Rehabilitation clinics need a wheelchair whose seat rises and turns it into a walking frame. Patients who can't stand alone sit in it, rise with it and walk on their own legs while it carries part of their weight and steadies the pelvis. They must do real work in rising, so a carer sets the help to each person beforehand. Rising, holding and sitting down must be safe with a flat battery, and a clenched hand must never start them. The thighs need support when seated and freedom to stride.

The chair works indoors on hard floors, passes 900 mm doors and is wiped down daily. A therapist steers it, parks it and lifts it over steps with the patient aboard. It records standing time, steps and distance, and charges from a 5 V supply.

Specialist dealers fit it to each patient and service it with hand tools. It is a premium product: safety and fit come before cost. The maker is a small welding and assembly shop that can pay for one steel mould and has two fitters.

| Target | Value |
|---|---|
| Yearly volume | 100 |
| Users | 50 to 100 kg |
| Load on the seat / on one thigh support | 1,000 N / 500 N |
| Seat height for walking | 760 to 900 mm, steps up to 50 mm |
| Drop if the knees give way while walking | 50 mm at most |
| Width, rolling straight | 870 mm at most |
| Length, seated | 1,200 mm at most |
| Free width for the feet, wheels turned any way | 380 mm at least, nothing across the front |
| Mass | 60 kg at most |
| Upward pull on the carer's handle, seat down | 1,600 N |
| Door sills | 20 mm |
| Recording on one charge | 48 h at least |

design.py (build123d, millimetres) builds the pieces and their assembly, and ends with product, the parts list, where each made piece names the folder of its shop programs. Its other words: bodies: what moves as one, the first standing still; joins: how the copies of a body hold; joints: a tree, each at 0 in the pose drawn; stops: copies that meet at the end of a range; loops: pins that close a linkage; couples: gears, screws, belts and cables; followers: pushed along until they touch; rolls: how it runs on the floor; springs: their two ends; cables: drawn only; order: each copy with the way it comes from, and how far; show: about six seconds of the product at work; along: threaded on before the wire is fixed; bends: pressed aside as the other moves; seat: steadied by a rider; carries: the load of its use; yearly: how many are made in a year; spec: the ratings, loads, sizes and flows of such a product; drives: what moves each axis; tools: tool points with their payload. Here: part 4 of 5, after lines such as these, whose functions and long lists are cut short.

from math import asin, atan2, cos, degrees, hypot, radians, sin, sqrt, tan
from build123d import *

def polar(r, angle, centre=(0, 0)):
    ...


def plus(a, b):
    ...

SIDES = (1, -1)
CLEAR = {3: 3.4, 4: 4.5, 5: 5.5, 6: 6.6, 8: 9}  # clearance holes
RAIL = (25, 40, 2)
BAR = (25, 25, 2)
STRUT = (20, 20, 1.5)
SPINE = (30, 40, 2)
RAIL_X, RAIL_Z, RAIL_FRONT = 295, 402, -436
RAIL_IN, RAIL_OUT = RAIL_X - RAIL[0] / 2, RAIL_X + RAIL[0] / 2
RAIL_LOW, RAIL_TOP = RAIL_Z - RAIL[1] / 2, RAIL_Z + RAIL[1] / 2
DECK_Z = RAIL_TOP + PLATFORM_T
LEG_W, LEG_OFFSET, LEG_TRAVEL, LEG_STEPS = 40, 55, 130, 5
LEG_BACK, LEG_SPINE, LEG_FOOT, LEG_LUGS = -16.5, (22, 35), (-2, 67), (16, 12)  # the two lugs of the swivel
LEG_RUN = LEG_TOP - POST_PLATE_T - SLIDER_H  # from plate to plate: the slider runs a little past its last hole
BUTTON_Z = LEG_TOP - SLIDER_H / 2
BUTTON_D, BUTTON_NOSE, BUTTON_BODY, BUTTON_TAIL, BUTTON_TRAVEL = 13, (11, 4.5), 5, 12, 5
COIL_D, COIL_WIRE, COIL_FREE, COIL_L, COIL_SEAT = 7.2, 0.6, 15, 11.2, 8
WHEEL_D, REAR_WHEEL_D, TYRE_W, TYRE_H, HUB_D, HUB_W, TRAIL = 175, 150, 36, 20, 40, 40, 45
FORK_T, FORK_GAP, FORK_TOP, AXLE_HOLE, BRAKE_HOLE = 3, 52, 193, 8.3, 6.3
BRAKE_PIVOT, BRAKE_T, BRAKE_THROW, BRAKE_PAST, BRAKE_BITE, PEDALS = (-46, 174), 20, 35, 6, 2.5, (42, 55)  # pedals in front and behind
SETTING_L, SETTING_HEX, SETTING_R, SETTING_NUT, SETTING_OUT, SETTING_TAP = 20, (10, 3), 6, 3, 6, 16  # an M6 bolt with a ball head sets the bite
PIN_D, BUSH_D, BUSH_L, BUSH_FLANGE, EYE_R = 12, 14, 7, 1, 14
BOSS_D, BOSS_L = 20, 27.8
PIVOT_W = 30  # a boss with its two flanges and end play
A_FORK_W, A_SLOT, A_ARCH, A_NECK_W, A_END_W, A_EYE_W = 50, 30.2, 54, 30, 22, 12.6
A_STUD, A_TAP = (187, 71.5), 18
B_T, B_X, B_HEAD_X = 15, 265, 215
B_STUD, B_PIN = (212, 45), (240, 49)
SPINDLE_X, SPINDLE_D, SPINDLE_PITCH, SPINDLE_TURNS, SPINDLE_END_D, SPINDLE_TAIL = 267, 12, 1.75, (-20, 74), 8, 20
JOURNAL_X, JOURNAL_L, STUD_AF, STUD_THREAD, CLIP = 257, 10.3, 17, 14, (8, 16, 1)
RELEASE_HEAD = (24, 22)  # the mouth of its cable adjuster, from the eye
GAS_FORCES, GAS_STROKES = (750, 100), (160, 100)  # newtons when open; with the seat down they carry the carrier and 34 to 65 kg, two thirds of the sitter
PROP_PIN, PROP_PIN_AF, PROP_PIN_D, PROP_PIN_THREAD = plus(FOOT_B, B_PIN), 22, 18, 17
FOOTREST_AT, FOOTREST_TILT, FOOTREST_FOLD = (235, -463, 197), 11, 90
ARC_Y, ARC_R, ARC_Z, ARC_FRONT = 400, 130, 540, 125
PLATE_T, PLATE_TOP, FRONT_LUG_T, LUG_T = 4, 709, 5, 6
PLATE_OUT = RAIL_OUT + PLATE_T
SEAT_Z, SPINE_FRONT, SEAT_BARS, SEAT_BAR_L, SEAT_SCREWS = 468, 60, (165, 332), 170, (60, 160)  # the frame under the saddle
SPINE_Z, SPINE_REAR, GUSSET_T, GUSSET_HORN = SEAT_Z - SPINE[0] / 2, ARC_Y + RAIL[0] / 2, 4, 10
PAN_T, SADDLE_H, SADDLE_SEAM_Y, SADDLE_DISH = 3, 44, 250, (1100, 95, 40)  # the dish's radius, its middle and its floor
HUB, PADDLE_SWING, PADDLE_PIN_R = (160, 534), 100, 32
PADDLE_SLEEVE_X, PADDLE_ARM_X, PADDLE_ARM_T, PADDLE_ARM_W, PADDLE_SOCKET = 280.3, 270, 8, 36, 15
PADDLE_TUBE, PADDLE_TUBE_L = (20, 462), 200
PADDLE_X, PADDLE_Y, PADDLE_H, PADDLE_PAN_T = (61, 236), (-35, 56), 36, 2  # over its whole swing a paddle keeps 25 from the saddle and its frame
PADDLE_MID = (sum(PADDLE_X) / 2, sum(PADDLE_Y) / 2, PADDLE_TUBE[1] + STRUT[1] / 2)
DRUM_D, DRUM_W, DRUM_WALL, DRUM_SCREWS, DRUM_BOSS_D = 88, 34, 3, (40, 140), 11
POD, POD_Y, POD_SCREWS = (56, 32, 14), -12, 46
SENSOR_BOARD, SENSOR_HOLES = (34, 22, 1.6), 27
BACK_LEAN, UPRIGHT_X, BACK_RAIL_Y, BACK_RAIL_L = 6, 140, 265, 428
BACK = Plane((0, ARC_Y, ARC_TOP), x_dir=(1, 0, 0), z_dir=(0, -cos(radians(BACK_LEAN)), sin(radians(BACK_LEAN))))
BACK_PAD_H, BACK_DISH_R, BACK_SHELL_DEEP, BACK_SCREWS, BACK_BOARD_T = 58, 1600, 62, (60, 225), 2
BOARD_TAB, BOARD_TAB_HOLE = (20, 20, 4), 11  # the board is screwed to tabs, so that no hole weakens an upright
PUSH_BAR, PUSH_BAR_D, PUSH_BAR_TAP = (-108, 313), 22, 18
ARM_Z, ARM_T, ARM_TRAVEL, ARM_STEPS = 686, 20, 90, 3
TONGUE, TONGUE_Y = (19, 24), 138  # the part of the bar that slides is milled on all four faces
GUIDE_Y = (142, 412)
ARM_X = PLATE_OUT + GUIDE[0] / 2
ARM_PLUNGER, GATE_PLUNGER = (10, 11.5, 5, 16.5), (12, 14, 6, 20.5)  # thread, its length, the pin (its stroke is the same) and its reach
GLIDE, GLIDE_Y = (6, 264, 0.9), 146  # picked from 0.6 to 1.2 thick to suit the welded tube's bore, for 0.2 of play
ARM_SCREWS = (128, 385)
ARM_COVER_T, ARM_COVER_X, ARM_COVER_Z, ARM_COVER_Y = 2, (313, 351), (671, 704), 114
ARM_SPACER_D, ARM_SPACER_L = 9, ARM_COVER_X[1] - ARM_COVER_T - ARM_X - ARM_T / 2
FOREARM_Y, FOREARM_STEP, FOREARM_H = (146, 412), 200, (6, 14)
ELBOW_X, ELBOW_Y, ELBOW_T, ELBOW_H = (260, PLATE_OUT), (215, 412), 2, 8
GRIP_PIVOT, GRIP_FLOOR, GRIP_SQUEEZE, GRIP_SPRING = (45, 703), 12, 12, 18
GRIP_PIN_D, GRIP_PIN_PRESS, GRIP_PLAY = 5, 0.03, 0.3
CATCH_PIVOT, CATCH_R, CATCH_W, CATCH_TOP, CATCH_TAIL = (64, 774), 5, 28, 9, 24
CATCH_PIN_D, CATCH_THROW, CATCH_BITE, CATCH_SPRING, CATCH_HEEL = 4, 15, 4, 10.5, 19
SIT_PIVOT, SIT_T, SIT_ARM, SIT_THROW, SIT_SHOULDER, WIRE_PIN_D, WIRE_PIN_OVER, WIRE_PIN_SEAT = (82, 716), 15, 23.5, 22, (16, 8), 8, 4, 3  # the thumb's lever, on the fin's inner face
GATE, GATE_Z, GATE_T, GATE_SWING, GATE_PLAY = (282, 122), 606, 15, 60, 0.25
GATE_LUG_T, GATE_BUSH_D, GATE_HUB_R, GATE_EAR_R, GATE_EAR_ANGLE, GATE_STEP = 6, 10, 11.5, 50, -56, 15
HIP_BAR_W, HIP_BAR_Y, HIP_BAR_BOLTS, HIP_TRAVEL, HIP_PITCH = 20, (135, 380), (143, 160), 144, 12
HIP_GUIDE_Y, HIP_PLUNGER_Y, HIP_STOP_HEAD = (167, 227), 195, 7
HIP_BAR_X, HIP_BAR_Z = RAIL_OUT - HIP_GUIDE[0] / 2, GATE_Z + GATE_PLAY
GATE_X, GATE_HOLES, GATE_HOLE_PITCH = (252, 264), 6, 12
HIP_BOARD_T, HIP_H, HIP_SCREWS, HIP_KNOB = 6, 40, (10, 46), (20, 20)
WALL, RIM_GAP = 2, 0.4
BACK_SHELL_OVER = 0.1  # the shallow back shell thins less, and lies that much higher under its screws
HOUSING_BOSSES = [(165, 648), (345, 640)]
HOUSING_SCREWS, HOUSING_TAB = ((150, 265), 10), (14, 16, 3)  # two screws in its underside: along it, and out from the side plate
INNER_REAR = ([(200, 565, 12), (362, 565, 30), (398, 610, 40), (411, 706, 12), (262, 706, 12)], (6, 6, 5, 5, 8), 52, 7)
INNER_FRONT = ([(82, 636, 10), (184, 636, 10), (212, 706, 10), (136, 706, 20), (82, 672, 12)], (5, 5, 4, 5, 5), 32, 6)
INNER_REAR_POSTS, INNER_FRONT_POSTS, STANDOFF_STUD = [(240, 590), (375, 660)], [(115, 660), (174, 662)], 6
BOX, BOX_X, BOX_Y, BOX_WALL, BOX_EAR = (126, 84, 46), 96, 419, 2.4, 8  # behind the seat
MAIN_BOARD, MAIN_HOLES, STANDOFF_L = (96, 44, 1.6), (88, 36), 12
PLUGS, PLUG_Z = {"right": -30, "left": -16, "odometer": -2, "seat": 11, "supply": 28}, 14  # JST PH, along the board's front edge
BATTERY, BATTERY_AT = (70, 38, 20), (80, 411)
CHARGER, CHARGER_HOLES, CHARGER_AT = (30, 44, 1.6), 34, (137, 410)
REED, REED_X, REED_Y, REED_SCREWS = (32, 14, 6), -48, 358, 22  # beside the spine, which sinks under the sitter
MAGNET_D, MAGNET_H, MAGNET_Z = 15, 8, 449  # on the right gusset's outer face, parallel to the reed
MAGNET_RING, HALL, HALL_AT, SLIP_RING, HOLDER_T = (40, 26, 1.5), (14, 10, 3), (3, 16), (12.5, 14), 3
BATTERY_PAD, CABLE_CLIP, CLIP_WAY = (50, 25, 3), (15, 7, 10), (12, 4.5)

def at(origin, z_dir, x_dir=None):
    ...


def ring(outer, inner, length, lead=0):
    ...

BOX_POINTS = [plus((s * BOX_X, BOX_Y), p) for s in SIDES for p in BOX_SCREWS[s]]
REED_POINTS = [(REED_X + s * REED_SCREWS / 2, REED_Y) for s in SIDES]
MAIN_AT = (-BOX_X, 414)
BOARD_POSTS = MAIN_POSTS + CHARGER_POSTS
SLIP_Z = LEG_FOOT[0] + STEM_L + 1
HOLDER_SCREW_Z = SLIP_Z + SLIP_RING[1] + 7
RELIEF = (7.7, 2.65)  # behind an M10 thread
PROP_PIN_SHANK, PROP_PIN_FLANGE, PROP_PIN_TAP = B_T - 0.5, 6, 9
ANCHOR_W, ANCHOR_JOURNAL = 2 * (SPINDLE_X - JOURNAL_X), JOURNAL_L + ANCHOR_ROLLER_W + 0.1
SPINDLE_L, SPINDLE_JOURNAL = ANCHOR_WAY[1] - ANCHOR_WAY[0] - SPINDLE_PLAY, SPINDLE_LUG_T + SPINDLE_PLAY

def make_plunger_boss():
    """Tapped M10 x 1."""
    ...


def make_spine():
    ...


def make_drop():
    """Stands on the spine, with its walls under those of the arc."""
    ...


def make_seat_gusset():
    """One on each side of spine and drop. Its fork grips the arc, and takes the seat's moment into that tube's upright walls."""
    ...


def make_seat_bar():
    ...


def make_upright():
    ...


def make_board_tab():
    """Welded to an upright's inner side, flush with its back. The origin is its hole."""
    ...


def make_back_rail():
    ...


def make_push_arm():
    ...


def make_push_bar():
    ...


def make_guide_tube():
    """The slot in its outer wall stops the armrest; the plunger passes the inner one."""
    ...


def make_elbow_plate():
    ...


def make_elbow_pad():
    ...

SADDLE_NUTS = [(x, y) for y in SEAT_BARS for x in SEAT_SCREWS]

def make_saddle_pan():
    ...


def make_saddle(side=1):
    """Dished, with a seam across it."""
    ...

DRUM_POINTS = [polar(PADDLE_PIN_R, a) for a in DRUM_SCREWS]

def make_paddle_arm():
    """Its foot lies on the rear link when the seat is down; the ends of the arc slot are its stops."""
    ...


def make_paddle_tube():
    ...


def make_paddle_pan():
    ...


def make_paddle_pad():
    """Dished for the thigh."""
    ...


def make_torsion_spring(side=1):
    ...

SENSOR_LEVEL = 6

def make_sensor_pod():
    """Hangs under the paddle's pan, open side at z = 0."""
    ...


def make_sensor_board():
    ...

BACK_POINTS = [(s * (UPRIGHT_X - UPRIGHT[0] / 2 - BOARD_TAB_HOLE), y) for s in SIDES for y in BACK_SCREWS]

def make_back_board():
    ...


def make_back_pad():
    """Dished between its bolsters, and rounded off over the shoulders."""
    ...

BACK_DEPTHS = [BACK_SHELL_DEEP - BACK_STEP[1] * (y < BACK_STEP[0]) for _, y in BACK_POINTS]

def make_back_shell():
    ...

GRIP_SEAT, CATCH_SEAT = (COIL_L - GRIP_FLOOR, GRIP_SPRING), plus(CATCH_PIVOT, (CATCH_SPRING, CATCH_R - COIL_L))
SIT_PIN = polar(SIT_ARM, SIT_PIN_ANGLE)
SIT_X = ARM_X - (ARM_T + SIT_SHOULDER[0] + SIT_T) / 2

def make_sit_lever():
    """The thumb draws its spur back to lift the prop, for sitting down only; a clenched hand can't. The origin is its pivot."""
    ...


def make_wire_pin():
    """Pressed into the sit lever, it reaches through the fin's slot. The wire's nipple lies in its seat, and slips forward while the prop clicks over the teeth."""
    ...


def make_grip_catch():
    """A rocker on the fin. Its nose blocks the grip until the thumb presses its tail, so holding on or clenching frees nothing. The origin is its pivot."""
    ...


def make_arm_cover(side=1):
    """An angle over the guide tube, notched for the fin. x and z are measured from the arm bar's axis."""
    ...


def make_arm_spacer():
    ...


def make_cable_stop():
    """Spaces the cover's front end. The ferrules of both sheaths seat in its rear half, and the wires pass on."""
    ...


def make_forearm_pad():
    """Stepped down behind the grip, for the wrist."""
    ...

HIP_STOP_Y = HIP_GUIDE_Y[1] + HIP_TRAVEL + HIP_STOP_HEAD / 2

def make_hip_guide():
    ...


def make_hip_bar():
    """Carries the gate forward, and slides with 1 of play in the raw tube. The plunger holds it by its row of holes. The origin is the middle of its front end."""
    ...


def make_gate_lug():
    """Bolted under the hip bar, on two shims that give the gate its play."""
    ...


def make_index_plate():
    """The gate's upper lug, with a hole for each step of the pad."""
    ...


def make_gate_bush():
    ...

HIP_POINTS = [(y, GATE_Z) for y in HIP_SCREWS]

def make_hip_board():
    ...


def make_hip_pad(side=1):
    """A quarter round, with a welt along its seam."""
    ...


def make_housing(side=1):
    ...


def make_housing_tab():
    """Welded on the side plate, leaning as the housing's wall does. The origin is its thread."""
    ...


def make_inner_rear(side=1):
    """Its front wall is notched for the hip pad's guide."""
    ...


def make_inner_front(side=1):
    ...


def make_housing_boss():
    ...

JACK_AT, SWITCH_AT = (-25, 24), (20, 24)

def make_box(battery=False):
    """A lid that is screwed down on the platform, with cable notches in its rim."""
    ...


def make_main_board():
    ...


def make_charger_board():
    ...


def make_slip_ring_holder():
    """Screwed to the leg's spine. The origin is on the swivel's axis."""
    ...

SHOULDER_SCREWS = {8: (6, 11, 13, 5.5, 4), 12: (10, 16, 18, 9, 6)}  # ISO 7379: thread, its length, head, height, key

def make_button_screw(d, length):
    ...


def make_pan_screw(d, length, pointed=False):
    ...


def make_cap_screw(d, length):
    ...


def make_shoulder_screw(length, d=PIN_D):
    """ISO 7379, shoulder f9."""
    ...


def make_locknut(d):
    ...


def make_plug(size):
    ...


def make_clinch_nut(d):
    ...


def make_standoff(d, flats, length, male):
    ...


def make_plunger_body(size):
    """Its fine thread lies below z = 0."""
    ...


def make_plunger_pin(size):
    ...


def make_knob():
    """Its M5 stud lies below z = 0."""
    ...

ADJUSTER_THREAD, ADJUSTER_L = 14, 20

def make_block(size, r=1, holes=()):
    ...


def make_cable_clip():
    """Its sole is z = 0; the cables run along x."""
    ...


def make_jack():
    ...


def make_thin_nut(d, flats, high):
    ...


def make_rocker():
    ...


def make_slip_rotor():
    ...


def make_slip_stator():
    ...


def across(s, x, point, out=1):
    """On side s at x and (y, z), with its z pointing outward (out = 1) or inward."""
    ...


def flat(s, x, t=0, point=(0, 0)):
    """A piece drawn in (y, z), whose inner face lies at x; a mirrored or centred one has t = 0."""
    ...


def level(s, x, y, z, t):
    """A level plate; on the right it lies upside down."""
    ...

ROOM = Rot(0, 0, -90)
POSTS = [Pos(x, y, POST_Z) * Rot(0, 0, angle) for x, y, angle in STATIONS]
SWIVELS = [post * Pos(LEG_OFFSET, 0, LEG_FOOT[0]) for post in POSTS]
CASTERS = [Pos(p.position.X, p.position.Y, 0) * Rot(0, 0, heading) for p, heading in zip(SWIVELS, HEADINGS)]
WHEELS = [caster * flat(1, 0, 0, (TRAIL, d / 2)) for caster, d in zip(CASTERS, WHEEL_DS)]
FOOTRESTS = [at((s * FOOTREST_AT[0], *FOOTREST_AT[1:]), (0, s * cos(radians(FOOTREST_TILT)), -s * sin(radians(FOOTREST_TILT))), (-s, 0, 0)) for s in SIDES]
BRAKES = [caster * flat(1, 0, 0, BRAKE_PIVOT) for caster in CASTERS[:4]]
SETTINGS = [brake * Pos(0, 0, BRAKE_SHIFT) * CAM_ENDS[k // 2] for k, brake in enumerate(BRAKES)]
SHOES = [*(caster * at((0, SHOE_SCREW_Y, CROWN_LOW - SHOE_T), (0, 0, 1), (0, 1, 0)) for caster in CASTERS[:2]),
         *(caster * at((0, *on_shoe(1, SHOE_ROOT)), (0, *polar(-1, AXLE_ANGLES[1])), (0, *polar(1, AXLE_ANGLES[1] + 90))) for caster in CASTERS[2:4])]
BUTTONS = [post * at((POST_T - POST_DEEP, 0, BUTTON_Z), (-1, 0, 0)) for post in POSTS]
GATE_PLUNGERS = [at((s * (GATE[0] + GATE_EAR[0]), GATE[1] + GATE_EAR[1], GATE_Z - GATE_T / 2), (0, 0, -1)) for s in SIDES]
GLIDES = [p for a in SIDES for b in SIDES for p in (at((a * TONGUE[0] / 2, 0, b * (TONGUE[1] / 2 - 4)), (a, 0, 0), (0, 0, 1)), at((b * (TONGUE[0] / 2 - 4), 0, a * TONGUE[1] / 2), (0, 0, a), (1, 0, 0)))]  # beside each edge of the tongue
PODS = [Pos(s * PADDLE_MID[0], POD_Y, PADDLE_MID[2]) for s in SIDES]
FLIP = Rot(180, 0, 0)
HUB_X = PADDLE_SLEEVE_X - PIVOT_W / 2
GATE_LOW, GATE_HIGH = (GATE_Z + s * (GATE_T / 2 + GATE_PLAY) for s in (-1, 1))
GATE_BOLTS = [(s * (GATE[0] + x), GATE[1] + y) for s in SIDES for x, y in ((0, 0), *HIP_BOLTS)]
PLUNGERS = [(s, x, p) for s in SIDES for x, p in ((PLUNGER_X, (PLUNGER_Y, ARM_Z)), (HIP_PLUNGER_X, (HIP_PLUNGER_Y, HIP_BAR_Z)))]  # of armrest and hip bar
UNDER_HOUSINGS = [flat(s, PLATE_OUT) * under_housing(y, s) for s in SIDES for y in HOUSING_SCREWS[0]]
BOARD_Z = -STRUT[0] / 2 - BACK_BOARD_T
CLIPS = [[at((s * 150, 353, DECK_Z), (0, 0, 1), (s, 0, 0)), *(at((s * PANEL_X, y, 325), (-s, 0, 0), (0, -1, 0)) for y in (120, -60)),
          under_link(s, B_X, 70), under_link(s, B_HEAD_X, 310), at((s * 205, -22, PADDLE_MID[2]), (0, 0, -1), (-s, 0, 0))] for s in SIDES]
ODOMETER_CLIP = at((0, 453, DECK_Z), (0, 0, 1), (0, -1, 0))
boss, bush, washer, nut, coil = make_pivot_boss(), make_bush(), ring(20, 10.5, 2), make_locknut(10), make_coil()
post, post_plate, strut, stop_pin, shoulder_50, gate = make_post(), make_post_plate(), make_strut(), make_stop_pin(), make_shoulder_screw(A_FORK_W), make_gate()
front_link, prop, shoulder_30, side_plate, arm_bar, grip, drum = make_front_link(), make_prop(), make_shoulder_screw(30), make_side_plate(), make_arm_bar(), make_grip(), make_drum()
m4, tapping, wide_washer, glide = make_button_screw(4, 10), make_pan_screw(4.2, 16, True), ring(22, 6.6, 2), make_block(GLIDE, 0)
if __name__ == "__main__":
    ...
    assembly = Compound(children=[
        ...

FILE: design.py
        ROOM * at((0, SPINE_FRONT, SPINE_Z), (0, 1, 0), (0, 0, 1)) * make_spine(),  # Seat spine-1
        ROOM * at((0, ARC_Y, SEAT_Z), (0, 0, 1), (0, -1, 0)) * make_drop(),  # Seat drop-1
        *[ROOM * flat(s, SPINE[1] / 2, GUSSET_T, (ARC_Y, ARC_Z)) * make_seat_gusset() for s in SIDES],  # Seat gusset
        *[ROOM * at((s * SPINE[1] / 2, y, SEAT_Z - STRUT[0] / 2), (s, 0, 0), (0, 0, 1)) * make_seat_bar() for s in SIDES for y in SEAT_BARS],  # Seat bar
        *[ROOM * at((s * RAIL_X, ARC_FRONT, ARC_Z), (0, -1, 0), (1, 0, 0)) * make_plug(RAIL) for s in SIDES],  # Arc plug
        *[ROOM * at((0, y, SPINE_Z), (0, e, 0), (0, 0, 1)) * make_plug(SPINE) for y, e in ((SPINE_FRONT, -1), (SPINE_REAR, 1))],  # Spine plug
        *[ROOM * at((s * (SPINE[1] / 2 + SEAT_BAR_L), y, SEAT_Z - STRUT[0] / 2), (s, 0, 0), (0, 0, 1)) * make_plug(STRUT) for s in SIDES for y in SEAT_BARS],  # Seat bar plug
        *[ROOM * BACK.location * at((s * UPRIGHT_X, 0, 0), (0, 1, 0), (0, 0, 1)) * make_upright() for s in SIDES],  # Upright
        *[ROOM * BACK.location * Pos(*p, BOARD_Z + BACK_BOARD_T) * Rot(0, 0, 180 * (p[0] < 0)) * make_board_tab() for p in BACK_POINTS],  # Board tab
        ROOM * BACK.location * at((-BACK_RAIL_L / 2, BACK_RAIL_Y, 0), (1, 0, 0), (0, 0, 1)) * make_back_rail(),  # Back rail-1
        *[ROOM * BACK.location * at((x, BACK_RAIL_Y, 0), (-1, 0, 0), (0, 0, 1)) * make_push_arm() for x in (BACK_RAIL_L / 2 + PLATE_T, -BACK_RAIL_L / 2)],  # Push arm
        ROOM * BACK.location * at((-BACK_RAIL_L / 2, *PUSH_BAR[::-1]), (1, 0, 0)) * make_push_bar(),  # Push bar-1
        *[ROOM * BACK.location * at((s * (BACK_RAIL_L / 2 + PLATE_T), *PUSH_BAR[::-1]), (s, 0, 0)) * make_button_screw(8, 20) for s in SIDES],  # Push bar screw, thread lock
        ROOM * BACK.location * Pos(0, 0, BOARD_Z) * make_back_board(),  # Back board-1
        ROOM * BACK.location * Pos(0, 0, BOARD_Z + BACK_BOARD_T) * make_back_pad(),  # Back pad-1
        ROOM * BACK.location * Pos(0, 0, BOARD_Z) * Rot(0, 180, 0) * make_back_shell(),  # Back shell-1
        *[ROOM * BACK.location * Pos(*p, BOARD_Z + BACK_BOARD_T + BOARD_TAB[2]) * make_button_screw(5, 16) for p in BACK_POINTS],  # Back board screw
        *[ROOM * BACK.location * Pos(*p, BOARD_Z) * FLIP * make_standoff(5, 8, BACK_DEPTHS[1] - WALL, False) for p in BACK_POINTS[1::2]],  # Back standoff
        *[ROOM * BACK.location * Pos(*p, BOARD_Z) * FLIP * make_standoff(5, 8, BACK_DEPTHS[0] - WALL, False) for p in BACK_POINTS[0::2]],  # Lower back standoff
        *[ROOM * BACK.location * Pos(*p, BOARD_Z - deep - BACK_SHELL_OVER) * FLIP * make_button_screw(5, 10) for p, deep in zip(BACK_POINTS, BACK_DEPTHS)],  # Back shell screw
        *[ROOM * level(s, 0, 0, SEAT_Z, PAN_T) * make_saddle_pan() for s in SIDES],  # Saddle pan
        ROOM * Pos(0, 0, SEAT_Z + PAN_T) * make_saddle(1),  # Left saddle-1
        ROOM * Pos(0, 0, SEAT_Z + PAN_T) * make_saddle(-1),  # Right saddle-1
        *[ROOM * Pos(s * x, y, SEAT_Z + PAN_T) * make_clinch_nut(6) for s in SIDES for x, y in SADDLE_NUTS],  # Saddle nut
        *[ROOM * Pos(s * x, y, SEAT_Z - STRUT[2]) * FLIP * make_button_screw(6, 10) for s in SIDES for x, y in SADDLE_NUTS],  # Saddle screw

        *[ROOM * flat(s, PADDLE_ARM_X, PADDLE_ARM_T, HUB) * make_paddle_arm() for s in SIDES],  # Paddle arm
        *[ROOM * across(s, HUB_X, HUB) * boss for s in SIDES],  # Paddle hub
        *[ROOM * across(s, HUB_X + e * BOSS_L / 2, HUB, e) * bush for s in SIDES for e in SIDES],  # Paddle bush
        *[ROOM * across(s, PADDLE_SLEEVE_X - PIVOT_W, HUB, -1) * make_shoulder_screw(PIVOT_W + PADDLE_SOCKET) for s in SIDES],  # Paddle screw
        *[ROOM * across(s, PADDLE_ARM_X, PADDLE_TUBE, -1) * make_paddle_tube() for s in SIDES],  # Paddle tube
        *[ROOM * across(s, PADDLE_ARM_X - PADDLE_TUBE_L, PADDLE_TUBE, -1) * make_plug(STRUT) for s in SIDES],  # Paddle plug
        *[ROOM * Pos(s * PADDLE_MID[0], *PADDLE_MID[1:]) * make_paddle_pan() for s in SIDES],  # Paddle pan
        *[ROOM * Pos(s * PADDLE_MID[0], PADDLE_MID[1], PADDLE_MID[2] + PADDLE_PAN_T) * make_paddle_pad() for s in SIDES],  # Paddle pad
        *[ROOM * at((s * PADDLE_ARM_X, *HUB), (-s, 0, 0), (0, *polar(1, sum(DRUM_SCREWS) / 2))) * drum for s in SIDES],  # Drum
        *[ROOM * across(s, PADDLE_ARM_X - DRUM_W, plus(HUB, p), -1) * make_button_screw(5, 40) for s in SIDES for p in DRUM_POINTS],  # Drum screw
        ROOM * flat(1, PADDLE_ARM_X - 1, 0, HUB) * make_torsion_spring(1),  # Left paddle spring-1
        ROOM * flat(-1, PADDLE_ARM_X - 1, 0, HUB) * make_torsion_spring(-1),  # Right paddle spring-1
        *[ROOM * p * make_sensor_pod() for p in PODS],  # Sensor pod
        *[ROOM * p * Pos(0, 0, -SENSOR_LEVEL - 0.6) * make_sensor_board() for p in PODS],  # Paddle sensor board
        *[ROOM * p * Pos(e * SENSOR_HOLES / 2, 0, 1 - SENSOR_LEVEL) * make_pan_screw(2.2, 6.5, True) for p in PODS for e in SIDES],  # Sensor screw
        *[ROOM * p * Pos(e * POD_SCREWS / 2, 0, -POD[2]) * FLIP * make_pan_screw(3, 16) for p in PODS for e in SIDES],  # Pod screw

        *[ROOM * at((s * ARM_X, GUIDE_Y[0], ARM_Z), (0, 1, 0), (s, 0, 0)) * make_guide_tube() for s in SIDES],  # Guide tube
        *[ROOM * Pos(s * sum(ELBOW_X) / 2, sum(ELBOW_Y) / 2, PLATE_TOP) * make_elbow_plate() for s in SIDES],  # Elbow plate
        *[ROOM * Pos(s * sum(ELBOW_X) / 2, sum(ELBOW_Y) / 2, PLATE_TOP + ELBOW_T) * make_elbow_pad() for s in SIDES],  # Elbow pad
        *[ROOM * flat(s, ARM_X, 0, GRIP_PIVOT) * arm_bar for s in SIDES],  # Arm bar
        *[ROOM * Pos(s * ARM_X, GLIDE_Y + GLIDE[1] / 2, ARM_Z) * p * glide for s in SIDES for p in GLIDES],  # Glide strip
        ROOM * Pos(ARM_X, 0, ARM_Z) * make_arm_cover(1),  # Left arm cover-1
        ROOM * Pos(-ARM_X, 0, ARM_Z) * make_arm_cover(-1),  # Right arm cover-1
        *[ROOM * Pos(s * sum(ARM_COVER_X) / 2, sum(FOREARM_Y) / 2, ARM_COVER_Z[1]) * make_forearm_pad() for s in SIDES],  # Forearm pad
        *[ROOM * across(s, ARM_X + TONGUE[0] / 2, (ARM_SCREWS[1], ARM_Z)) * make_arm_spacer() for s in SIDES],  # Arm stop
        *[ROOM * flat(s, ARM_X + ARM_T / 2 + ARM_SPACER_L / 2, 0, (ARM_SCREWS[0], ARM_Z)) * make_cable_stop() for s in SIDES],  # Cable stop
        *[ROOM * across(s, ARM_COVER_X[1], (y, ARM_Z)) * make_button_screw(5, 30) for s in SIDES for y in ARM_SCREWS],  # Arm screw
        *[ROOM * across(*p) * make_plunger_boss() for p in PLUNGERS],  # Plunger boss
        *[ROOM * across(*p, -1) * make_plunger_body(ARM_PLUNGER) for p in PLUNGERS],  # Plunger body
        *[ROOM * across(*p, -1) * make_plunger_pin(ARM_PLUNGER) for p in PLUNGERS],  # Plunger pin
        *[ROOM * Pos(s * ARM_X, *GRIP_PIVOT) * grip for s in SIDES],  # Grip
        *[ROOM * across(s, ARM_X - 20, GRIP_PIVOT) * ring(GRIP_PIN_D, 0, 40, 0.5) for s in SIDES],  # Grip pin
        *[ROOM * at((s * ARM_X, *plus(GRIP_PIVOT, GRIP_SEAT)), (0, -1, 0)) * coil for s in SIDES],  # Grip spring
        *[ROOM * Pos(s * ARM_X, *CATCH_PIVOT) * make_grip_catch() for s in SIDES],  # Grip catch
        *[ROOM * across(s, ARM_X - CATCH_W / 2, CATCH_PIVOT) * ring(CATCH_PIN_D, 0, CATCH_W, 0.4) for s in SIDES],  # Catch pin
        *[ROOM * Pos(s * ARM_X, *CATCH_SEAT) * coil for s in SIDES],  # Catch spring
        *[ROOM * flat(s, SIT_X, SIT_T, SIT_PIVOT) * make_sit_lever() for s in SIDES],  # Sit lever
        *[ROOM * at((s * SIT_X, *plus(SIT_PIVOT, SIT_PIN)), (s, 0, 0), (0, 1, 0)) * make_wire_pin() for s in SIDES],  # Wire pin
        *[ROOM * across(s, ARM_X - ARM_T / 2 - SIT_SHOULDER[0], SIT_PIVOT, -1) * make_shoulder_screw(*SIT_SHOULDER) for s in SIDES],  # Sit lever screw
        ROOM * flat(1, PLATE_OUT) * make_housing(1),  # Left housing-1
        ROOM * flat(-1, PLATE_OUT) * make_housing(-1),  # Right housing-1
        *[ROOM * across(s, PLATE_OUT, p) * make_housing_boss() for s in SIDES for p in HOUSING_BOSSES],  # Housing boss
        *[ROOM * across(s, RAIL_OUT, p, -1) * tapping for s in SIDES for p in HOUSING_BOSSES],  # Housing screw
        *[ROOM * p * Pos(0, 0, -WALL - HOUSING_TAB[2]) * make_housing_tab() for p in UNDER_HOUSINGS],  # Housing tab
        *[ROOM * p * make_button_screw(4, 6) for p in UNDER_HOUSINGS],  # Housing foot screw
        ROOM * flat(1, RAIL_OUT) * make_inner_rear(1),  # Left inner rear cover-1
        ROOM * flat(-1, RAIL_OUT) * make_inner_rear(-1),  # Right inner rear cover-1
        ROOM * flat(1, RAIL_OUT) * make_inner_front(1),  # Left inner front cover-1
        ROOM * flat(-1, RAIL_OUT) * make_inner_front(-1),  # Right inner front cover-1
        *[ROOM * across(s, RAIL_OUT, p, -1) * make_standoff(4, 7, INNER_REAR[2] - WALL, True) for s in SIDES for p in INNER_REAR_POSTS],  # Long standoff

        *[ROOM * across(s, RAIL_OUT, p, -1) * make_standoff(4, 7, INNER_FRONT[2] - WALL, True) for s in SIDES for p in INNER_FRONT_POSTS],  # Short standoff
        *[ROOM * across(s, RAIL_OUT - shape[2], p, -1) * m4 for s in SIDES for shape, points in ((INNER_REAR, INNER_REAR_POSTS), (INNER_FRONT, INNER_FRONT_POSTS)) for p in points],  # Inner cover screw

        *[ROOM * at((s * HIP_BAR_X, HIP_GUIDE_Y[0], HIP_BAR_Z), (0, 1, 0), (s, 0, 0)) * make_hip_guide() for s in SIDES],  # Hip guide
        *[ROOM * Pos(s * HIP_BAR_X, HIP_BAR_Y[0], HIP_BAR_Z) * make_hip_bar() for s in SIDES],  # Hip bar
        *[ROOM * Pos(s * HIP_BAR_X, HIP_STOP_Y, GATE_HIGH) * make_cap_screw(4, 10) for s in SIDES],  # Hip stop
        *[ROOM * Pos(s * HIP_BAR_X, y, GATE_LOW) * ring(12, 6.1, 2 * GATE_PLAY) for s in SIDES for y in HIP_BAR_BOLTS],  # Gate shim
        *[ROOM * level(s, *GATE, GATE_LOW - GATE_LUG_T, GATE_LUG_T) * make_gate_lug() for s in SIDES],  # Gate lug
        *[ROOM * Pos(s * GATE[0], GATE[1], GATE_LOW) * make_gate_bush() for s in SIDES],  # Gate bush
        *[ROOM * level(s, *GATE, GATE_HIGH, GATE_LUG_T) * make_index_plate() for s in SIDES],  # Index plate
        *[ROOM * level(s, *GATE, GATE_Z, 0) * gate for s in SIDES],  # Gate
        *[ROOM * p * make_plunger_body(GATE_PLUNGER) for p in GATE_PLUNGERS],  # Gate plunger body
        *[ROOM * p * make_plunger_pin(GATE_PLUNGER) for p in GATE_PLUNGERS],  # Gate plunger pin
        *[ROOM * Pos(*p, GATE_HIGH + GATE_LUG_T) * make_button_screw(6, 40) for p in GATE_BOLTS],  # Gate screw
        *[ROOM * Pos(*p, GATE_LOW - GATE_LUG_T) * FLIP * make_locknut(6) for p in GATE_BOLTS],  # Gate nut
        *[ROOM * flat(s, GATE_X[0] - HIP_BOARD_T, HIP_BOARD_T, HIP_POINTS[0]) * make_hip_board() for s in SIDES],  # Hip board
        ROOM * flat(1, GATE_X[0] - HIP_BOARD_T, 0, HIP_POINTS[0]) * make_hip_pad(1),  # Left hip pad-1
        ROOM * flat(-1, GATE_X[0] - HIP_BOARD_T, 0, HIP_POINTS[0]) * make_hip_pad(-1),  # Right hip pad-1
        *[ROOM * across(s, GATE_X[1], HIP_POINTS[0]) * make_button_screw(5, 18) for s in SIDES],  # Hip screw
        *[ROOM * across(s, GATE_X[1], HIP_POINTS[1]) * make_knob() for s in SIDES],  # Hip knob

        ROOM * Pos(BOX_X, BOX_Y, DECK_Z) * make_box(True),  # Battery box-1
        ROOM * Pos(-BOX_X, BOX_Y, DECK_Z) * make_box(),  # Controller box-1
        *[ROOM * Pos(*p, DECK_Z + 4) * make_button_screw(4, 8) for p in BOX_POINTS],  # Box screw
        *[ROOM * Pos(*p, RAIL_TOP) * FLIP * make_clinch_nut(4) for p in BOX_POINTS],  # Box nut
        ROOM * Pos(*BATTERY_AT, DECK_Z) * make_block(BATTERY_PAD, 2),  # Battery pad-1
        ROOM * Pos(*BATTERY_AT, DECK_Z + BATTERY_PAD[2]) * make_block(BATTERY, 8),  # Battery-1
        ROOM * at((BOX_X + JACK_AT[0], BOX_Y + BOX[1] / 2, DECK_Z + JACK_AT[1]), (0, 1, 0)) * make_jack(),  # Charging socket-1
        ROOM * at((BOX_X + JACK_AT[0], BOX_Y + BOX[1] / 2 - BOX_WALL, DECK_Z + JACK_AT[1]), (0, -1, 0)) * make_thin_nut(8, 13, 4),  # Socket nut-1
        ROOM * at((BOX_X + SWITCH_AT[0], BOX_Y + BOX[1] / 2, DECK_Z + SWITCH_AT[1]), (0, 1, 0), (1, 0, 0)) * make_rocker(),  # Main switch-1
        *[ROOM * Pos(*p, RAIL_TOP) * ring(4.2, 3, STANDOFF_L) for p in BOARD_POSTS],  # Board standoff
        ROOM * Pos(*MAIN_AT, RAIL_TOP + STANDOFF_L) * make_main_board(),  # Controller board-1
        ROOM * Pos(*CHARGER_AT, RAIL_TOP + STANDOFF_L) * make_charger_board(),  # Charger board-1
        *[ROOM * Pos(*p, RAIL_TOP + STANDOFF_L + MAIN_BOARD[2]) * make_pan_screw(3, 10) for p in BOARD_POSTS],  # Board screw
        ROOM * Pos(REED_X, REED_Y, DECK_Z) * make_block(REED, 2, [(CLEAR[3], [(s * REED_SCREWS / 2, 0) for s in SIDES])]),  # Seat switch-1
        *[ROOM * Pos(*p, DECK_Z + REED[2]) * make_pan_screw(3, 10) for p in REED_POINTS],  # Switch screw
        *[ROOM * Pos(*p, RAIL_TOP) * FLIP * make_clinch_nut(3) for p in REED_POINTS],  # Switch nut
        ROOM * across(-1, SPINE[1] / 2 + GUSSET_T, (REED_Y, MAGNET_Z)) * ring(MAGNET_D, 0, MAGNET_H, 0.2),  # Seat magnet-1
        ROOM * WHEELS[4] * Pos(0, 0, HUB_W / 2) * ring(*MAGNET_RING),  # Odometer ring-1
        ROOM * WHEELS[4] * Pos(*HALL_AT, FORK_GAP / 2 - HALL[2]) * make_block(HALL),  # Odometer sensor-1
        ROOM * POSTS[4] * Pos(LEG_OFFSET, 0, SLIP_Z) * make_slip_ring_holder(),  # Slip ring holder-1
        ROOM * POSTS[4] * Pos(LEG_OFFSET, 0, SLIP_Z) * make_slip_stator(),  # Slip ring stator-1
        ROOM * POSTS[4] * Pos(LEG_OFFSET, 0, SLIP_Z) * make_slip_rotor(),  # Slip ring rotor-1
        ROOM * POSTS[4] * at((LEG_SPINE[1] + HOLDER_T, 0, HOLDER_SCREW_Z), (1, 0, 0)) * m4,  # Holder screw-1
        *[ROOM * p * make_cable_clip() for p in (*CLIPS[0], *CLIPS[1], ODOMETER_CLIP)],  # Cable clip
    ])


# ---------------------------------------------------------------- the product

FRAME, BLACK, ANODISED, BLUE, FOAM, TRIM = "#30323b paint", "#24252b paint", "#2a2b32 anodised", "#123f96 plastic", "#1b1c21 plastic", "#25262c plastic"
STEEL, S355, ALLOY, SHEET, STAINLESS, ALU, BENT_ALU = "mild steel S235", "structural steel S355", "alloy steel 42CrMo4", "steel DC01", "stainless steel 303", "aluminium 6061-T6", "aluminium 5052-H32"


def made(material, finish, *names):
    return {n: {"folder": n.lower().replace(" ", "_"), "material": material, "finish": finish} for n in names}


def bought(what, *names, **more):
    return {n: {"bought": what, **more} for n in names}


def thread(male, d, pitch, start, end):
    return {"male": male, "d": d, "pitch": pitch, "from": [0, 0, start], "to": [0, 0, end]}


def shoulder_screw(length, *names, d=PIN_D):
    thread_d, thread_l = SHOULDER_SCREWS[d][:2]
    return bought(f"shoulder screw ISO 7379 {d} x {length} M{thread_d}, class 12.9, thread lock", *names, material=ALLOY, finish="blackened steel", threads=[thread(True, thread_d, {6: 1, 10: 1.5}[thread_d], -length, -length - thread_l)])


def of(name, k=0, n=1):
    """The n copies of a piece on side or station k."""
    return [f"{name}-{k * n + i + 1}" for i in range(n)]


def one(name, k=0):
    return f"{name}-{k + 1}"


def own(name, k):
    """The left or right one of a mirrored pair."""
    return f"{HANDS[k].capitalize()} {name}-1"


def each(k, *names):
    return [one(name, k) for name in names]


def both(joint, value):
    return {f"{hand} {joint}": value for hand in HANDS}


def spot(place, point=(0, 0, 0)):
    return [round(v, 3) for v in (place * Pos(*point)).position]


def aim(place, way):
    return [round(v, 5) + 0 for v in (place * Pos(*way)).position - place.position]


def in_room(item):
    """The same lists, with every point and direction turned from the chair's frame into the room's."""
    if isinstance(item, dict):
        return {key: in_room(value) for key, value in item.items()}
    if not isinstance(item, (list, tuple)):
        return item
    if len(item) == 3 and all(isinstance(v, (int, float)) for v in item):
        return aim(ROOM, item)
    return [in_room(value) for value in item]


def put(copies, way=None, travel=60, **more):
    return {"put": [copies] if isinstance(copies, str) else copies, **({"from": list(way), "travel": travel} if way else {}), **more}


def hinge(name, on, point, axis=(1, 0, 0), **more):
    return {"name": name, "type": "hinge", "on": on, "moves": name, "at": list(point), "axis": list(axis), **more}


def slide(name, on, point, axis, travel, **more):
    return {"name": name, "type": "slide", "on": on, "moves": name, "at": list(point), "axis": list(axis), "range": travel, **more}


HANDS = ("left", "right")
CORNERS = ("front left", "front right", "rear left", "rear right", "centre")
UP, DOWN, FORE, AFT = (0, 0, 1), (0, 0, -1), (0, -1, 0), (0, 1, 0)
POST_NAMES = of("Post", 0, 5)
WHEEL_NAMES = [*((one(f"{end} wheel", k), one(f"{end} tyre", k)) for end in ("Front", "Rear") for k in range(2)), ("Disc wheel-1", "Disc tyre-1")]
BUTTON_NAMES = [f"{c} leg button" for c in CORNERS]
BACK_STANDOFFS = [*of("Back standoff", 0, 2), *of("Lower back standoff", 0, 2)]
RELEASED = {**both("catch", CATCH_THROW), **both("grip", GRIP_SQUEEZE)}
BRAKE_CAMS = [one(f"{end} brake cam", k) for end in ("Front", "Rear") for k in range(2)]
GAS_SPRING = f"gas spring cylinder 18/8, {GAS_FORCES[0]} N, stroke {GAS_STROKES[0]}"
LOCKING_SPRING = (f"rigid locking gas spring cylinder 22/10, {GAS_FORCES[1]} N, stroke {GAS_STROKES[1]}, locks 3 kN both ways, throttled to 30 mm/s at 1 kN both ways, "
                  "valve 1 mm at 60 N with 0.5 overtravel, with Bowden release head 4:1")
FRONT_WHEEL, REAR_WHEEL, DISC_WHEEL = (f"caster wheel {d} x {TYRE_W}, {kind}, PU tyre" for d, kind in ((WHEEL_D, "three spokes"), (REAR_WHEEL_D, "three spokes"), (WHEEL_D, "disc")))

# Studs, and screws that go into tapped holes, are set with thread lock; tapping screws hold in their own threads, and the others have locknuts
pieces = {
    **made(S355, FRAME, "Hoop", "Carrier arc", "Seat spine", "Seat drop", "Seat gusset", "Side plate", "Front lug", "Rear lug", "Paddle arm", "Fork crown", "Fork cheek", "Stop pin", "Lift stop", "Push arm", "Footrest bracket",
           "Ledge", "Rear anchor", "Prop lug", "Upright", "Back rail"),
    **made(ALLOY, "blackened steel", "Stem"),
    **made(ALLOY, "nickel", "Long stud", "Short stud", "Prop pin"),
    **made(STEEL, FRAME, "Post", "Post plate", "Pivot boss", "Lower bar", "Strut", "Spindle lug", "Side brace", "Rear brace", "Brace tab", "Pedestal", "Prop rest", "Prop boss", "Platform", "Brake bridge", "Brake stop", "Plunger boss",
           "Paddle sleeve", "Seat bar", "Board tab", "Paddle tube", "Paddle pan", "Guide tube", "Elbow plate", "Hip guide", "Housing tab", "Footrest tube", "Footrest rib"),
    "Paddle hub": {"folder": "pivot_boss", "material": STEEL, "finish": FRAME},
    **made(SHEET, BLACK, "Inner panel"),
    **made(ALU, ANODISED, "Leg", "Lock ring", "Front brake cam", "Rear brake cam", "Gate", "Gate lug", "Index plate", "Hip bar", "Hip board", "Cable stop", "Sit lever", "Push bar", "Prop", "Prop rider", "Prop block", "Arm bar", "Link cheek", "Link spacer", "Wheel shaft"),
    **made(ALU, FRAME, "Front link"),
    **made(BENT_ALU, FRAME, "Left rear link", "Right rear link"),
    **made(BENT_ALU, ANODISED, "Saddle pan", "Back board"),
    **made(BENT_ALU, "#123f96 paint", "Left arm cover", "Right arm cover"),
    **made(ALU, "#123f96 paint", "Footrest bar"),
    **made("hardened shaft steel", "steel", "Guide rod"),
    **made(STAINLESS, "stainless steel", "Snap button", "Head pin", "Stem collar", "Crown spacer", "Brake spacer", "Footrest rod", "Footrest pin", "Gate bush", "Arm stop", "Wire pin", "Spindle"),
    **made("brass C360", "brass", "Anchor nut", "Anchor roller"),
    **{name: {**piece, "flexible": True} for name, piece in made("stainless spring steel 301", "stainless steel", "Brake shoe", "Rear brake shoe", "Swivel pawl").items()},
    **made(ALU, "aluminium", "Stem spacer", "Hub spacer", "Axle spacer"),
    **{name: {"folder": "button_spring", "material": "stainless steel 304", "finish": "stainless steel"} for name in ("Button spring", "Grip spring", "Catch spring")},
    **made("stainless steel 304", "stainless steel", "Prop spring"),
    **made("ABS", BLUE, "Left side panel", "Right side panel", "Left housing", "Right housing", "Left inner rear cover", "Right inner rear cover", "Left inner front cover", "Right inner front cover", "Back shell"),
    **made("ABS", TRIM, "Side boss", "Housing boss"),
    **made("ASA", "#1453ac plastic", "Leg cover"),
    **made("ASA", TRIM, "Nose cap", "Prop cap", "Drum", "Sensor pod", "Grip", "Grip catch", "Battery box", "Controller box", "Slip ring holder"),
    **made("foam", FOAM, "Back pad", "Left saddle", "Right saddle", "Paddle pad", "Elbow pad", "Forearm pad", "Left hip pad", "Right hip pad"),
    **made("FR4", "green", "Controller board", "Charger board", "Paddle sensor board"),
    **bought("rubber buffer 25 x 15 with stud M6", "Buffer", material="rubber", finish="black rubber", grams=18, threads=[thread(True, 6, 1, 0, -10)]),
    **bought("buffer sleeve PU 14 x 22 x 15", "Stop buffer", material="rubber", finish="black rubber", grams=4),
    **bought("flanged PTFE-lined bronze bush 12 x 14 x 7", "Foot bush", "Head bush", "Prop bush", "Paddle bush", material="phosphor bronze", finish="bronze", grams=3),
    **{name: {"bought": f"ribbed tube plug {w} x {h}", "material": "LDPE", "finish": TRIM}
       for name, (w, h, _) in (("Bar plug", BAR), ("Arc plug", RAIL), ("Spine plug", SPINE), ("Seat bar plug", STRUT), ("Paddle plug", STRUT))},
    **bought("TAPPING 4.2x16", "Side screw", "Housing screw"), **bought("TAPPING 2.2x6.5", "Sensor screw"),
    **bought("washer ISO 7094 M6", "Rod washer", "Hinge washer", "Pin washer", material=STEEL, finish="zinc steel"),
    **bought("ISO7380 M6x8", "Rod screw", "Pin screw"), **bought("ISO7380 M4x10", "Leg cover screw", "Inner cover screw", "Holder screw", "Pawl screw"), **bought("ISO7380 M4x8", "Box screw"), **bought("ISO7380 M4x6", "Shoe screw", "Housing foot screw"),
    **bought("ISO7380 M8x70", "Axle"), **bought("ISO7380 M6x70", "Brake screw"), **bought("ISO7380 M8x20", "Push bar screw, thread lock"), **bought("ISO7380 M6x10", "Saddle screw"), **bought("ISO7380 M6x40", "Gate screw"),
    **bought("ISO7380 M6x20", "Footrest screw"), **bought("ISO7380 M6x12", "Hinge screw"), **bought("ISO7380 M8x50", "Cheek screw"), **bought("ISO7380 M4x12", "Block screw"), **bought("ISO7380 M4x16", "Cap screw"),
    **bought("wave washer 12.5 x 20, 0.3 thick, 1.6 high when free", "Footrest washer", material="spring steel", finish="steel", grams=1),
    **bought("ISO7380 M5x30", "Arm screw"), **bought("ISO7380 M5x16", "Back board screw"), **bought("ISO7380 M5x10", "Back shell screw"), **bought("ISO7380 M5x40", "Drum screw"), **bought("ISO7380 M5x18", "Hip screw"),
    **bought("ISO7045 M3x16", "Pod screw"), **bought("ISO7045 M3x10", "Board screw", "Switch screw"),
    **bought("ISO7040 M12", "Stem nut"), **bought("ISO7040 M10", "Foot nut", "Head nut", "Prop nut"), **bought("ISO7040 M8", "Axle nut"), **bought("ISO7040 M6", "Brake nut", "Gate nut"),
    **bought("ISO10642 M3x10", "Lock ring screw"), **bought("ISO4035 M6", "Setting nut"), **bought("ISO4762 M4x10", "Hip stop"), **bought("shim ring DIN 988 6 x 12 x 0.5", "Gate shim", material=STEEL, finish="zinc steel"),
    **bought("ISO4035 M8x1", "Socket nut"), **bought("ISO7089 M10", "Foot washer", "Head washer", "Prop washer"), **bought("DIN137 M8", "Wave washer"),
    **bought("DIN6799 8", "Stud clip", "Pin clip"), **bought("ISO2338 5x40", "Grip pin"), **bought("ISO2338 4x28", "Catch pin"), **bought("ISO2338 3x12", "Spindle pin"), **bought("ISO2338 3x20", "Handwheel pin"),
    **bought("CLINCH M6", "Saddle nut"), **bought("CLINCH M4", "Box nut"), **bought("CLINCH M3", "Switch nut"), **bought(f"STANDOFF M3x{STANDOFF_L}", "Board standoff"),
    **bought("setting bolt M6 x 20 with hardened ball head", "Setting bolt", material=STEEL, finish="blackened steel", grams=6, threads=[thread(True, 6, 1, 0, -SETTING_L)]),
    **bought("BEARING 6002", "Lower swivel outer ring", "Lower swivel inner ring"), **bought("BEARING 6001", "Swivel outer ring", "Swivel inner ring"), **bought("BEARING 608", "Hub outer ring", "Hub inner ring"),
    **bought(FRONT_WHEEL, "Front wheel", material="PA6", finish=TRIM, grams=190), **bought(FRONT_WHEEL, "Front tyre", material="rubber", finish="black rubber", grams=310),
    **bought(REAR_WHEEL, "Rear wheel", material="PA6", finish=TRIM, grams=140), **bought(REAR_WHEEL, "Rear tyre", material="rubber", finish="black rubber", grams=260),
    **bought(DISC_WHEEL, "Disc wheel", material="PA6", finish=TRIM, grams=260), **bought(DISC_WHEEL, "Disc tyre", material="rubber", finish="black rubber", grams=310),
    **shoulder_screw(A_FORK_W, "Foot screw", "Prop screw"), **shoulder_screw(PIVOT_W, "Rear head screw"), **shoulder_screw(PIVOT_W + PADDLE_SOCKET, "Paddle screw"),
    **shoulder_screw(SIT_SHOULDER[0], "Sit lever screw", d=SIT_SHOULDER[1]),
    **bought(GAS_SPRING, "Gas spring cylinder", material=STEEL, finish="blackened steel", grams=160), **bought(GAS_SPRING, "Gas spring rod", material=STEEL, finish="chrome", grams=100),
    **bought(LOCKING_SPRING, "Locking spring cylinder", material=STEEL, finish="blackened steel", grams=320),
    **bought(LOCKING_SPRING, "Locking spring rod", material=STEEL, finish="chrome", grams=160,
             threads=[{"male": False, "d": 6, "pitch": 1, "from": [0, -RELEASE_HEAD[0], RELEASE_HEAD[1]], "to": [0, ADJUSTER_THREAD + 2 - RELEASE_HEAD[0], RELEASE_HEAD[1]]}]),
    **bought("hexagon standoff M5 x 60, female", "Back standoff", material=ALU, finish="aluminium", threads=[thread(False, 5, 0.8, 0, 12), thread(False, 5, 0.8, 60, 48)]),
    **bought("hexagon standoff M5 x 45, female", "Lower back standoff", material=ALU, finish="aluminium", threads=[thread(False, 5, 0.8, 0, 12), thread(False, 5, 0.8, 45, 33)]),
    **bought("hexagon standoff M4 x 50, male and female", "Long standoff", material=ALU, finish="aluminium", threads=[thread(True, 4, 0.7, 0, -STANDOFF_STUD), thread(False, 4, 0.7, 50, 38)]),
    **bought("hexagon standoff M4 x 30, male and female", "Short standoff", material=ALU, finish="aluminium", threads=[thread(True, 4, 0.7, 0, -STANDOFF_STUD), thread(False, 4, 0.7, 30, 18)]),
    **bought("torsion spring 3.5 x 46, 6 coils, left hand, 1.9 N m as fitted", "Left paddle spring", material="spring steel", finish="steel", grams=71),
    **bought("torsion spring 3.5 x 46, 6 coils, right hand, 1.9 N m as fitted", "Right paddle spring", material="spring steel", finish="steel", grams=71),
    **bought("spring index plunger M10 x 1, pin 5", "Plunger body", material=STEEL, finish="blackened steel", grams=14, threads=[thread(True, 10, 1, 0, -ARM_PLUNGER[1])]),
    **bought("spring index plunger M10 x 1, pin 5", "Plunger pin", material=STEEL, finish=TRIM, grams=10),
    **bought("spring index plunger M12 x 1.5, hardened pin 6", "Gate plunger body", material=STEEL, finish="blackened steel", grams=22, threads=[thread(True, 12, 1.5, 0, -GATE_PLUNGER[1])]),
    **bought("spring index plunger M12 x 1.5, hardened pin 6", "Gate plunger pin", material=STEEL, finish=TRIM, grams=15),
    **bought("fluted knob 20 with steel stud M5 x 18", "Hip knob", material=STEEL, finish=TRIM, grams=9, threads=[thread(True, 5, 0.8, 0, -18)]),
    **bought("disc handwheel 63 with handle, bore 12 with cross hole", "Handwheel", material="PA6", finish=TRIM, grams=42),
    **bought("Bowden cable adjuster M6 with lock nut", "Cable adjuster", "Valve adjuster", material=STEEL, finish="zinc steel", grams=7, threads=[thread(True, 6, 1, 0, -ADJUSTER_THREAD)]),
    **bought("self-adhesive nylon glide strip 6 x 0.9, picked to fit", "Glide strip", material="PA6", finish=TRIM),
    **bought("lithium-ion battery pack 3.6 V 7 Ah with protection and thermistor", "Battery", material="ABS", finish="blue plastic", grams=105),
    **bought("self-adhesive hook-and-loop pad 50 x 25", "Battery pad", material="PA6", finish=TRIM, grams=2),
    **bought("self-adhesive cable clip 12 x 4.5", "Cable clip", material="PA6", finish=TRIM, grams=1),
    **bought("JACK 5.5x2.1", "Charging socket"), **bought("SWITCH rocker", "Main switch"), **bought(f"MAGNET {MAGNET_D}x{MAGNET_H}", "Seat magnet"),
    **bought("reed switch, flat pack, 10 W", "Seat switch", material="ABS", finish=TRIM, grams=5),
    **bought("magnet ring 40 x 26 x 1.5, 16 poles", "Odometer ring", material=STEEL, finish="blackened steel", grams=7),
    **bought("Hall sensor 3.3 V 5 mA, wheel encoder", "Odometer sensor", material="ABS", finish=TRIM, grams=2),
    **bought("capsule slip ring 12.5, three ways, 1 A", "Slip ring stator", "Slip ring rotor", material="ABS", finish=TRIM, grams=3),
}
pieces["Long stud"]["threads"] = pieces["Short stud"]["threads"] = [thread(True, 10, 1.5, -RELIEF[1], -STUD_THREAD)]
pieces["Prop pin"]["threads"] = [thread(True, 10, 1.5, -PROP_PIN_SHANK - RELIEF[1], -PROP_PIN_SHANK - PROP_PIN_THREAD)]
pieces["Spindle"]["threads"] = [thread(True, SPINDLE_D, SPINDLE_PITCH, 0, SPINDLE_L)]
pieces["Anchor nut"]["threads"] = [{"male": False, "d": SPINDLE_D, "pitch": SPINDLE_PITCH, "from": [-BAR[0] / 2, 0, -ANCHOR_W / 2], "to": [BAR[0] / 2, 0, -ANCHOR_W / 2]}]
for name, point, z0, z1 in (("Front link", A_STUD, -A_FORK_W / 2, A_FORK_W / 2), ("Left rear link", B_STUD, 0, B_T), ("Right rear link", B_STUD, 0, -B_T)):
    pieces[name]["threads"] = [{"male": False, "d": 10, "pitch": 1.5, "from": [*point, z0], "to": [*point, z1]}]

bodies = {"centre leg": [],
          "chassis": ["Hoop-1", "Platform-1", "Battery box-1", "Controller box-1", "Battery-1", "Charging socket-1", "Socket nut-1", "Main switch-1",
                      "Battery pad-1", "Cable clip-13", "Controller board-1", "Charger board-1", "Seat switch-1",
                      *(c for name, n in (("Box screw", 4), ("Box nut", 4), ("Board standoff", 6), ("Board screw", 6), ("Switch screw", 2), ("Switch nut", 2)) for c in of(name, 0, n))],
          "carrier": ["Carrier arc-1", "Seat spine-1", *of("Spine plug", 0, 2), "Seat drop-1", *of("Seat gusset", 0, 2), "Back rail-1", "Push bar-1", "Back board-1", "Back pad-1", "Back shell-1", "Seat magnet-1",
                      *BACK_STANDOFFS, *(c for name in ("Board tab", "Back board screw", "Back shell screw") for c in of(name, 0, 4))]}
joins, joints, loops, stops, couples, followers, springs, bends, cables = [], [], [], [], [], [], [], [], []
chassis_welds, carrier_welds, leg_steps, caster_steps, link_steps, carrier_steps, last_steps = [put("Hoop-1")], [put("Carrier arc-1")], [], [], [], [], []


def join(how, copies, *others):
    joins.extend([c, other, how] for c in ([copies] if isinstance(copies, str) else copies) for other in others)


def through(body, clip, way=1, side=0):
    """A cable's point in a clip."""
    return [body, spot(clip, (0, side, CABLE_CLIP[1] / 2)), aim(clip, (way, 0, 0))]


def to_plug(name, way):
    """A cable's way between its plug on the controller board and its notch in the box."""
    ys = (MAIN_AT[1] - MAIN_BOARD[1] / 2, BOX_Y - BOX[1] / 2)
    return [["chassis", [MAIN_AT[0] + PLUGS[name], y, DECK_Z + PLUG_Z], way] for y in (ys if way == FORE else ys[::-1])]


# Legs and casters
for k, corner in enumerate(CORNERS):
    post, (centre, tread), outward, sideways = POST_NAMES[k], WHEEL_NAMES[k], aim(POSTS[k], (1, 0, 0)), aim(POSTS[k], (0, 1, 0))
    axle, other = aim(WHEELS[k], UP), aim(WHEELS[k], DOWN)
    plates, hub_out, hub_in = (of(name, k, 2) for name in ("Post plate", "Hub outer ring", "Hub inner ring"))
    swivel_out, swivel_in = (each(k, f"Swivel {side} ring", f"Lower swivel {side} ring") for side in ("outer", "inner"))
    bodies[f"{corner} leg"] = [*each(k, "Leg", "Leg cover", "Button spring"), *of("Leg cover screw", k, 2), *swivel_out]
    bodies[f"{corner} swivel"] = [*of("Fork cheek", k, 2), *each(k, "Fork crown", "Stem", "Crown spacer", "Stem spacer", "Stem collar", "Stem nut", "Hub spacer", "Axle", "Axle nut"), *swivel_in, *hub_in, *of("Axle spacer", k, 2)]
    bodies[f"{corner} wheel"] = [centre, tread, *hub_out]
    bodies["chassis"] += [post, *plates, *of("Guide rod", k, 2), *each(k, "Rod washer", "Rod screw")]
    setting = slide(f"{corner} leg", "chassis", spot(POSTS[k], (0, 0, BUTTON_Z)), DOWN, [0, LEG_RUN], after={BUTTON_NAMES[k]: BUTTON_TRAVEL}, holds_by=[one("Snap button", k), post])
    if k == 4:  # all five legs are set alike, with the chair empty; here the chassis rises on the centre one and the others follow
        setting.update(name="height", on="centre leg", moves="chassis", axis=list(UP))
    else:
        setting["after"].update({BUTTON_NAMES[4]: BUTTON_TRAVEL, "height": LEG_RUN})
    joints.insert(0 if k == 4 else len(joints), setting)
    joints += [hinge(f"{corner} swivel", f"{corner} leg", spot(SWIVELS[k]), UP),
               hinge(f"{corner} wheel", f"{corner} swivel", spot(WHEELS[k]), axle)]
    stops += [{"joint": setting["name"], "at": end, "between": [one("Leg", k), p]} for end, p in zip((LEG_RUN, 0), plates)]
    join("weld", plates, post)
    join("weld", plates[1], "Hoop-1")
    join("weld", of("Fork cheek", k, 2), one("Fork crown", k))
    join("press", swivel_out, one("Leg", k))
    join("press", hub_out, centre)
    chassis_welds += [{"group": f"{corner} post", "steps": [put(post), put(plates, outward)]}, put(f"@{corner} post", DOWN)]
    leg_steps += [{"group": f"{corner} leg", "steps": [put(one("Leg", k)), put([swivel_out[0], swivel_in[0]], DOWN, 90), put(one("Stem spacer", k), DOWN, 70), put([swivel_out[1], swivel_in[1]], DOWN),
                                                       *([put(one("Lock ring", k), DOWN), put(of("Lock ring screw", k, 2), DOWN)] if k < 4 else []),
                                                       put(one("Button spring", k), [-v for v in outward]), put(one("Snap button", k), [-v for v in outward])]},
                  put(f"@{corner} leg", outward), put(of("Guide rod", k, 2), DOWN, 200), put(one("Rod washer", k), DOWN, 20), put(one("Rod screw", k), DOWN, 20)]
    wheel = [put([centre, tread]), put([hub_out[1], hub_in[1]], other), put(one("Hub spacer", k), axle), put([hub_out[0], hub_in[0]], axle)]
    caster = [put(one("Fork crown", k)), put(of("Fork cheek", k, 2), DOWN)]
    bolted = [put(one("Stem", k), DOWN, 120), put(one("Crown spacer", k), UP, 110)]
    if k == 4:
        wheel += [put("Odometer ring-1", axle, 20)]
        caster += [*bolted, put("Odometer sensor-1", DOWN, 60)]
    wheel += [put(spacer, way, 20) for spacer, way in zip(of("Axle spacer", k, 2), (axle, other))]
    if k < 4:  # total-lock brake
        cam, stop, spacers, below, above = BRAKE_CAMS[k], one("Brake stop", k), of("Brake spacer", k, 2), aim(SHOES[k], DOWN), aim(SETTINGS[k], UP)
        shoe, bridges = (one("Brake shoe", k), []) if k < 2 else (one("Rear brake shoe", k - 2), [one("Brake bridge", k - 2)])
        bodies[f"{corner} brake"] = [cam, *each(k, "Setting bolt", "Setting nut", "Swivel pawl"), *of("Pawl screw", k, 2)]
        bodies[f"{corner} swivel"] += [*each(k, "Wave washer", "Brake screw", "Brake nut"), stop, shoe, *bridges, *spacers, *of("Shoe screw", k, 2)]
        bodies[f"{corner} leg"] += [one("Lock ring", k), *of("Lock ring screw", k, 2)]
        joints += [hinge(f"{corner} brake", f"{corner} swivel", spot(BRAKES[k]), axle, range=[0, BRAKE_THROW], holds_by=[one("Wave washer", k), cam])]  # the washer holds it off; on, the cam stands past centre against its stop
        stops += [{"joint": f"{corner} brake", "at": end, "between": [cam, stop]} for end in (0, BRAKE_THROW)]
        bends += [[shoe, one("Setting bolt", k)], each(k, "Swivel pawl", "Lock ring")]
        join("weld", of("Fork cheek", k, 2), stop, *bridges)
        caster += [put(stop, axle, 70), *(put(bridge, below) for bridge in bridges), *bolted, put(shoe, below), put(of("Shoe screw", k, 2), below),
                   {"group": f"{corner} setting", "steps": [put(one("Setting bolt", k)), put(one("Setting nut", k), aim(SETTINGS[k], DOWN), 25)]},
                   {"group": f"{corner} brake", "steps": [put(spacers[1]), put(one("Wave washer", k), axle), put(cam, axle), put(spacers[0], axle), put(f"@{corner} setting", above, 25), put(one("Swivel pawl", k), UP), put(of("Pawl screw", k, 2), UP)]},
                   put(f"@{corner} brake", path=[aim(CASTERS[k], (0, 0, 3)), aim(CASTERS[k], (0, -10, 40))]), put(one("Brake screw", k), axle, 80), put(one("Brake nut", k), other, 20)]
    caster += [put(f"@{corner} wheel", DOWN, 120), put(one("Axle", k), axle, 80), put(one("Axle nut", k), other, 20)]
    caster_steps += [{"group": f"{corner} wheel", "steps": wheel}, {"group": f"{corner} caster", "steps": caster}, put(f"@{corner} caster", DOWN, 110), put(one("Stem collar", k), UP, 200), put(one("Stem nut", k), UP, 200)]
    last_steps += [put(one("Leg cover", k), outward, 80), put(of("Leg cover screw", k, 2)[0], sideways, 15), put(of("Leg cover screw", k, 2)[1], [-v for v in sideways], 15)]

for k, (name, place) in enumerate(zip(BUTTON_NAMES, BUTTONS)):
    home, tail = f"{CORNERS[k]} leg", -BUTTON_BODY - BUTTON_TAIL
    bodies[name] = [one("Snap button", k)]
    joints += [slide(name, home, spot(place), aim(place, DOWN), [0, BUTTON_TRAVEL])]
    springs += [{"copy": one("Button spring", k), "from": [home, spot(place, (0, 0, tail - COIL_L))], "to": [name, spot(place, (0, 0, tail))]}]

# Footrests
footrest_steps = []
for k, (s, hand, place) in enumerate(zip(SIDES, HANDS, FOOTRESTS)):
    footrest, inward, ends = f"{hand} footrest", (-s, 0, 0), (aim(place, UP), aim(place, DOWN))
    bars, ribs, screws = (of(name, k, 2) for name in ("Footrest bar", "Footrest rib", "Footrest screw"))
    bodies["chassis"] += [*each(k, "Footrest bracket", "Footrest tube", "Footrest washer"), *ribs]
    bodies[footrest] = [*each(k, "Footrest rod", "Footrest pin"), *bars, *screws, *of("Hinge washer", k, 2), *of("Hinge screw", k, 2)]
    joints += [hinge(footrest, "chassis", spot(place), ends[1], range=[0, FOOTREST_FOLD], holds_by=[one("Footrest washer", k), bars[0]])]
    stops += [{"joint": footrest, "at": end, "between": [bars[0], one("Footrest bracket", k)]} for end in (0, FOOTREST_FOLD)]
    join("weld", one("Footrest bracket", k), POST_NAMES[k], one("Footrest tube", k))
    join("weld", ribs, POST_NAMES[k], one("Footrest bracket", k))
    chassis_welds += [put(one("Footrest bracket", k), inward), put(ribs, (-s, 0, 1), 20), put(one("Footrest tube", k), DOWN)]
    footrest_steps += [{"group": footrest, "steps": [put(bars[0]), put(one("Footrest rod", k), ends[1]), put(bars[1], ends[1]), put(screws[0], ends[0], 25), put(screws[1], ends[1], 25)]},
                       put(f"@{footrest}", inward), put(one("Footrest washer", k), inward, 30), put(one("Footrest pin", k), aim(place, (0, 0, -s)), 120),
                       *(put(of(name, k, 2)[n], way, 15) for n, way in enumerate(ends) for name in ("Hinge washer", "Hinge screw"))]
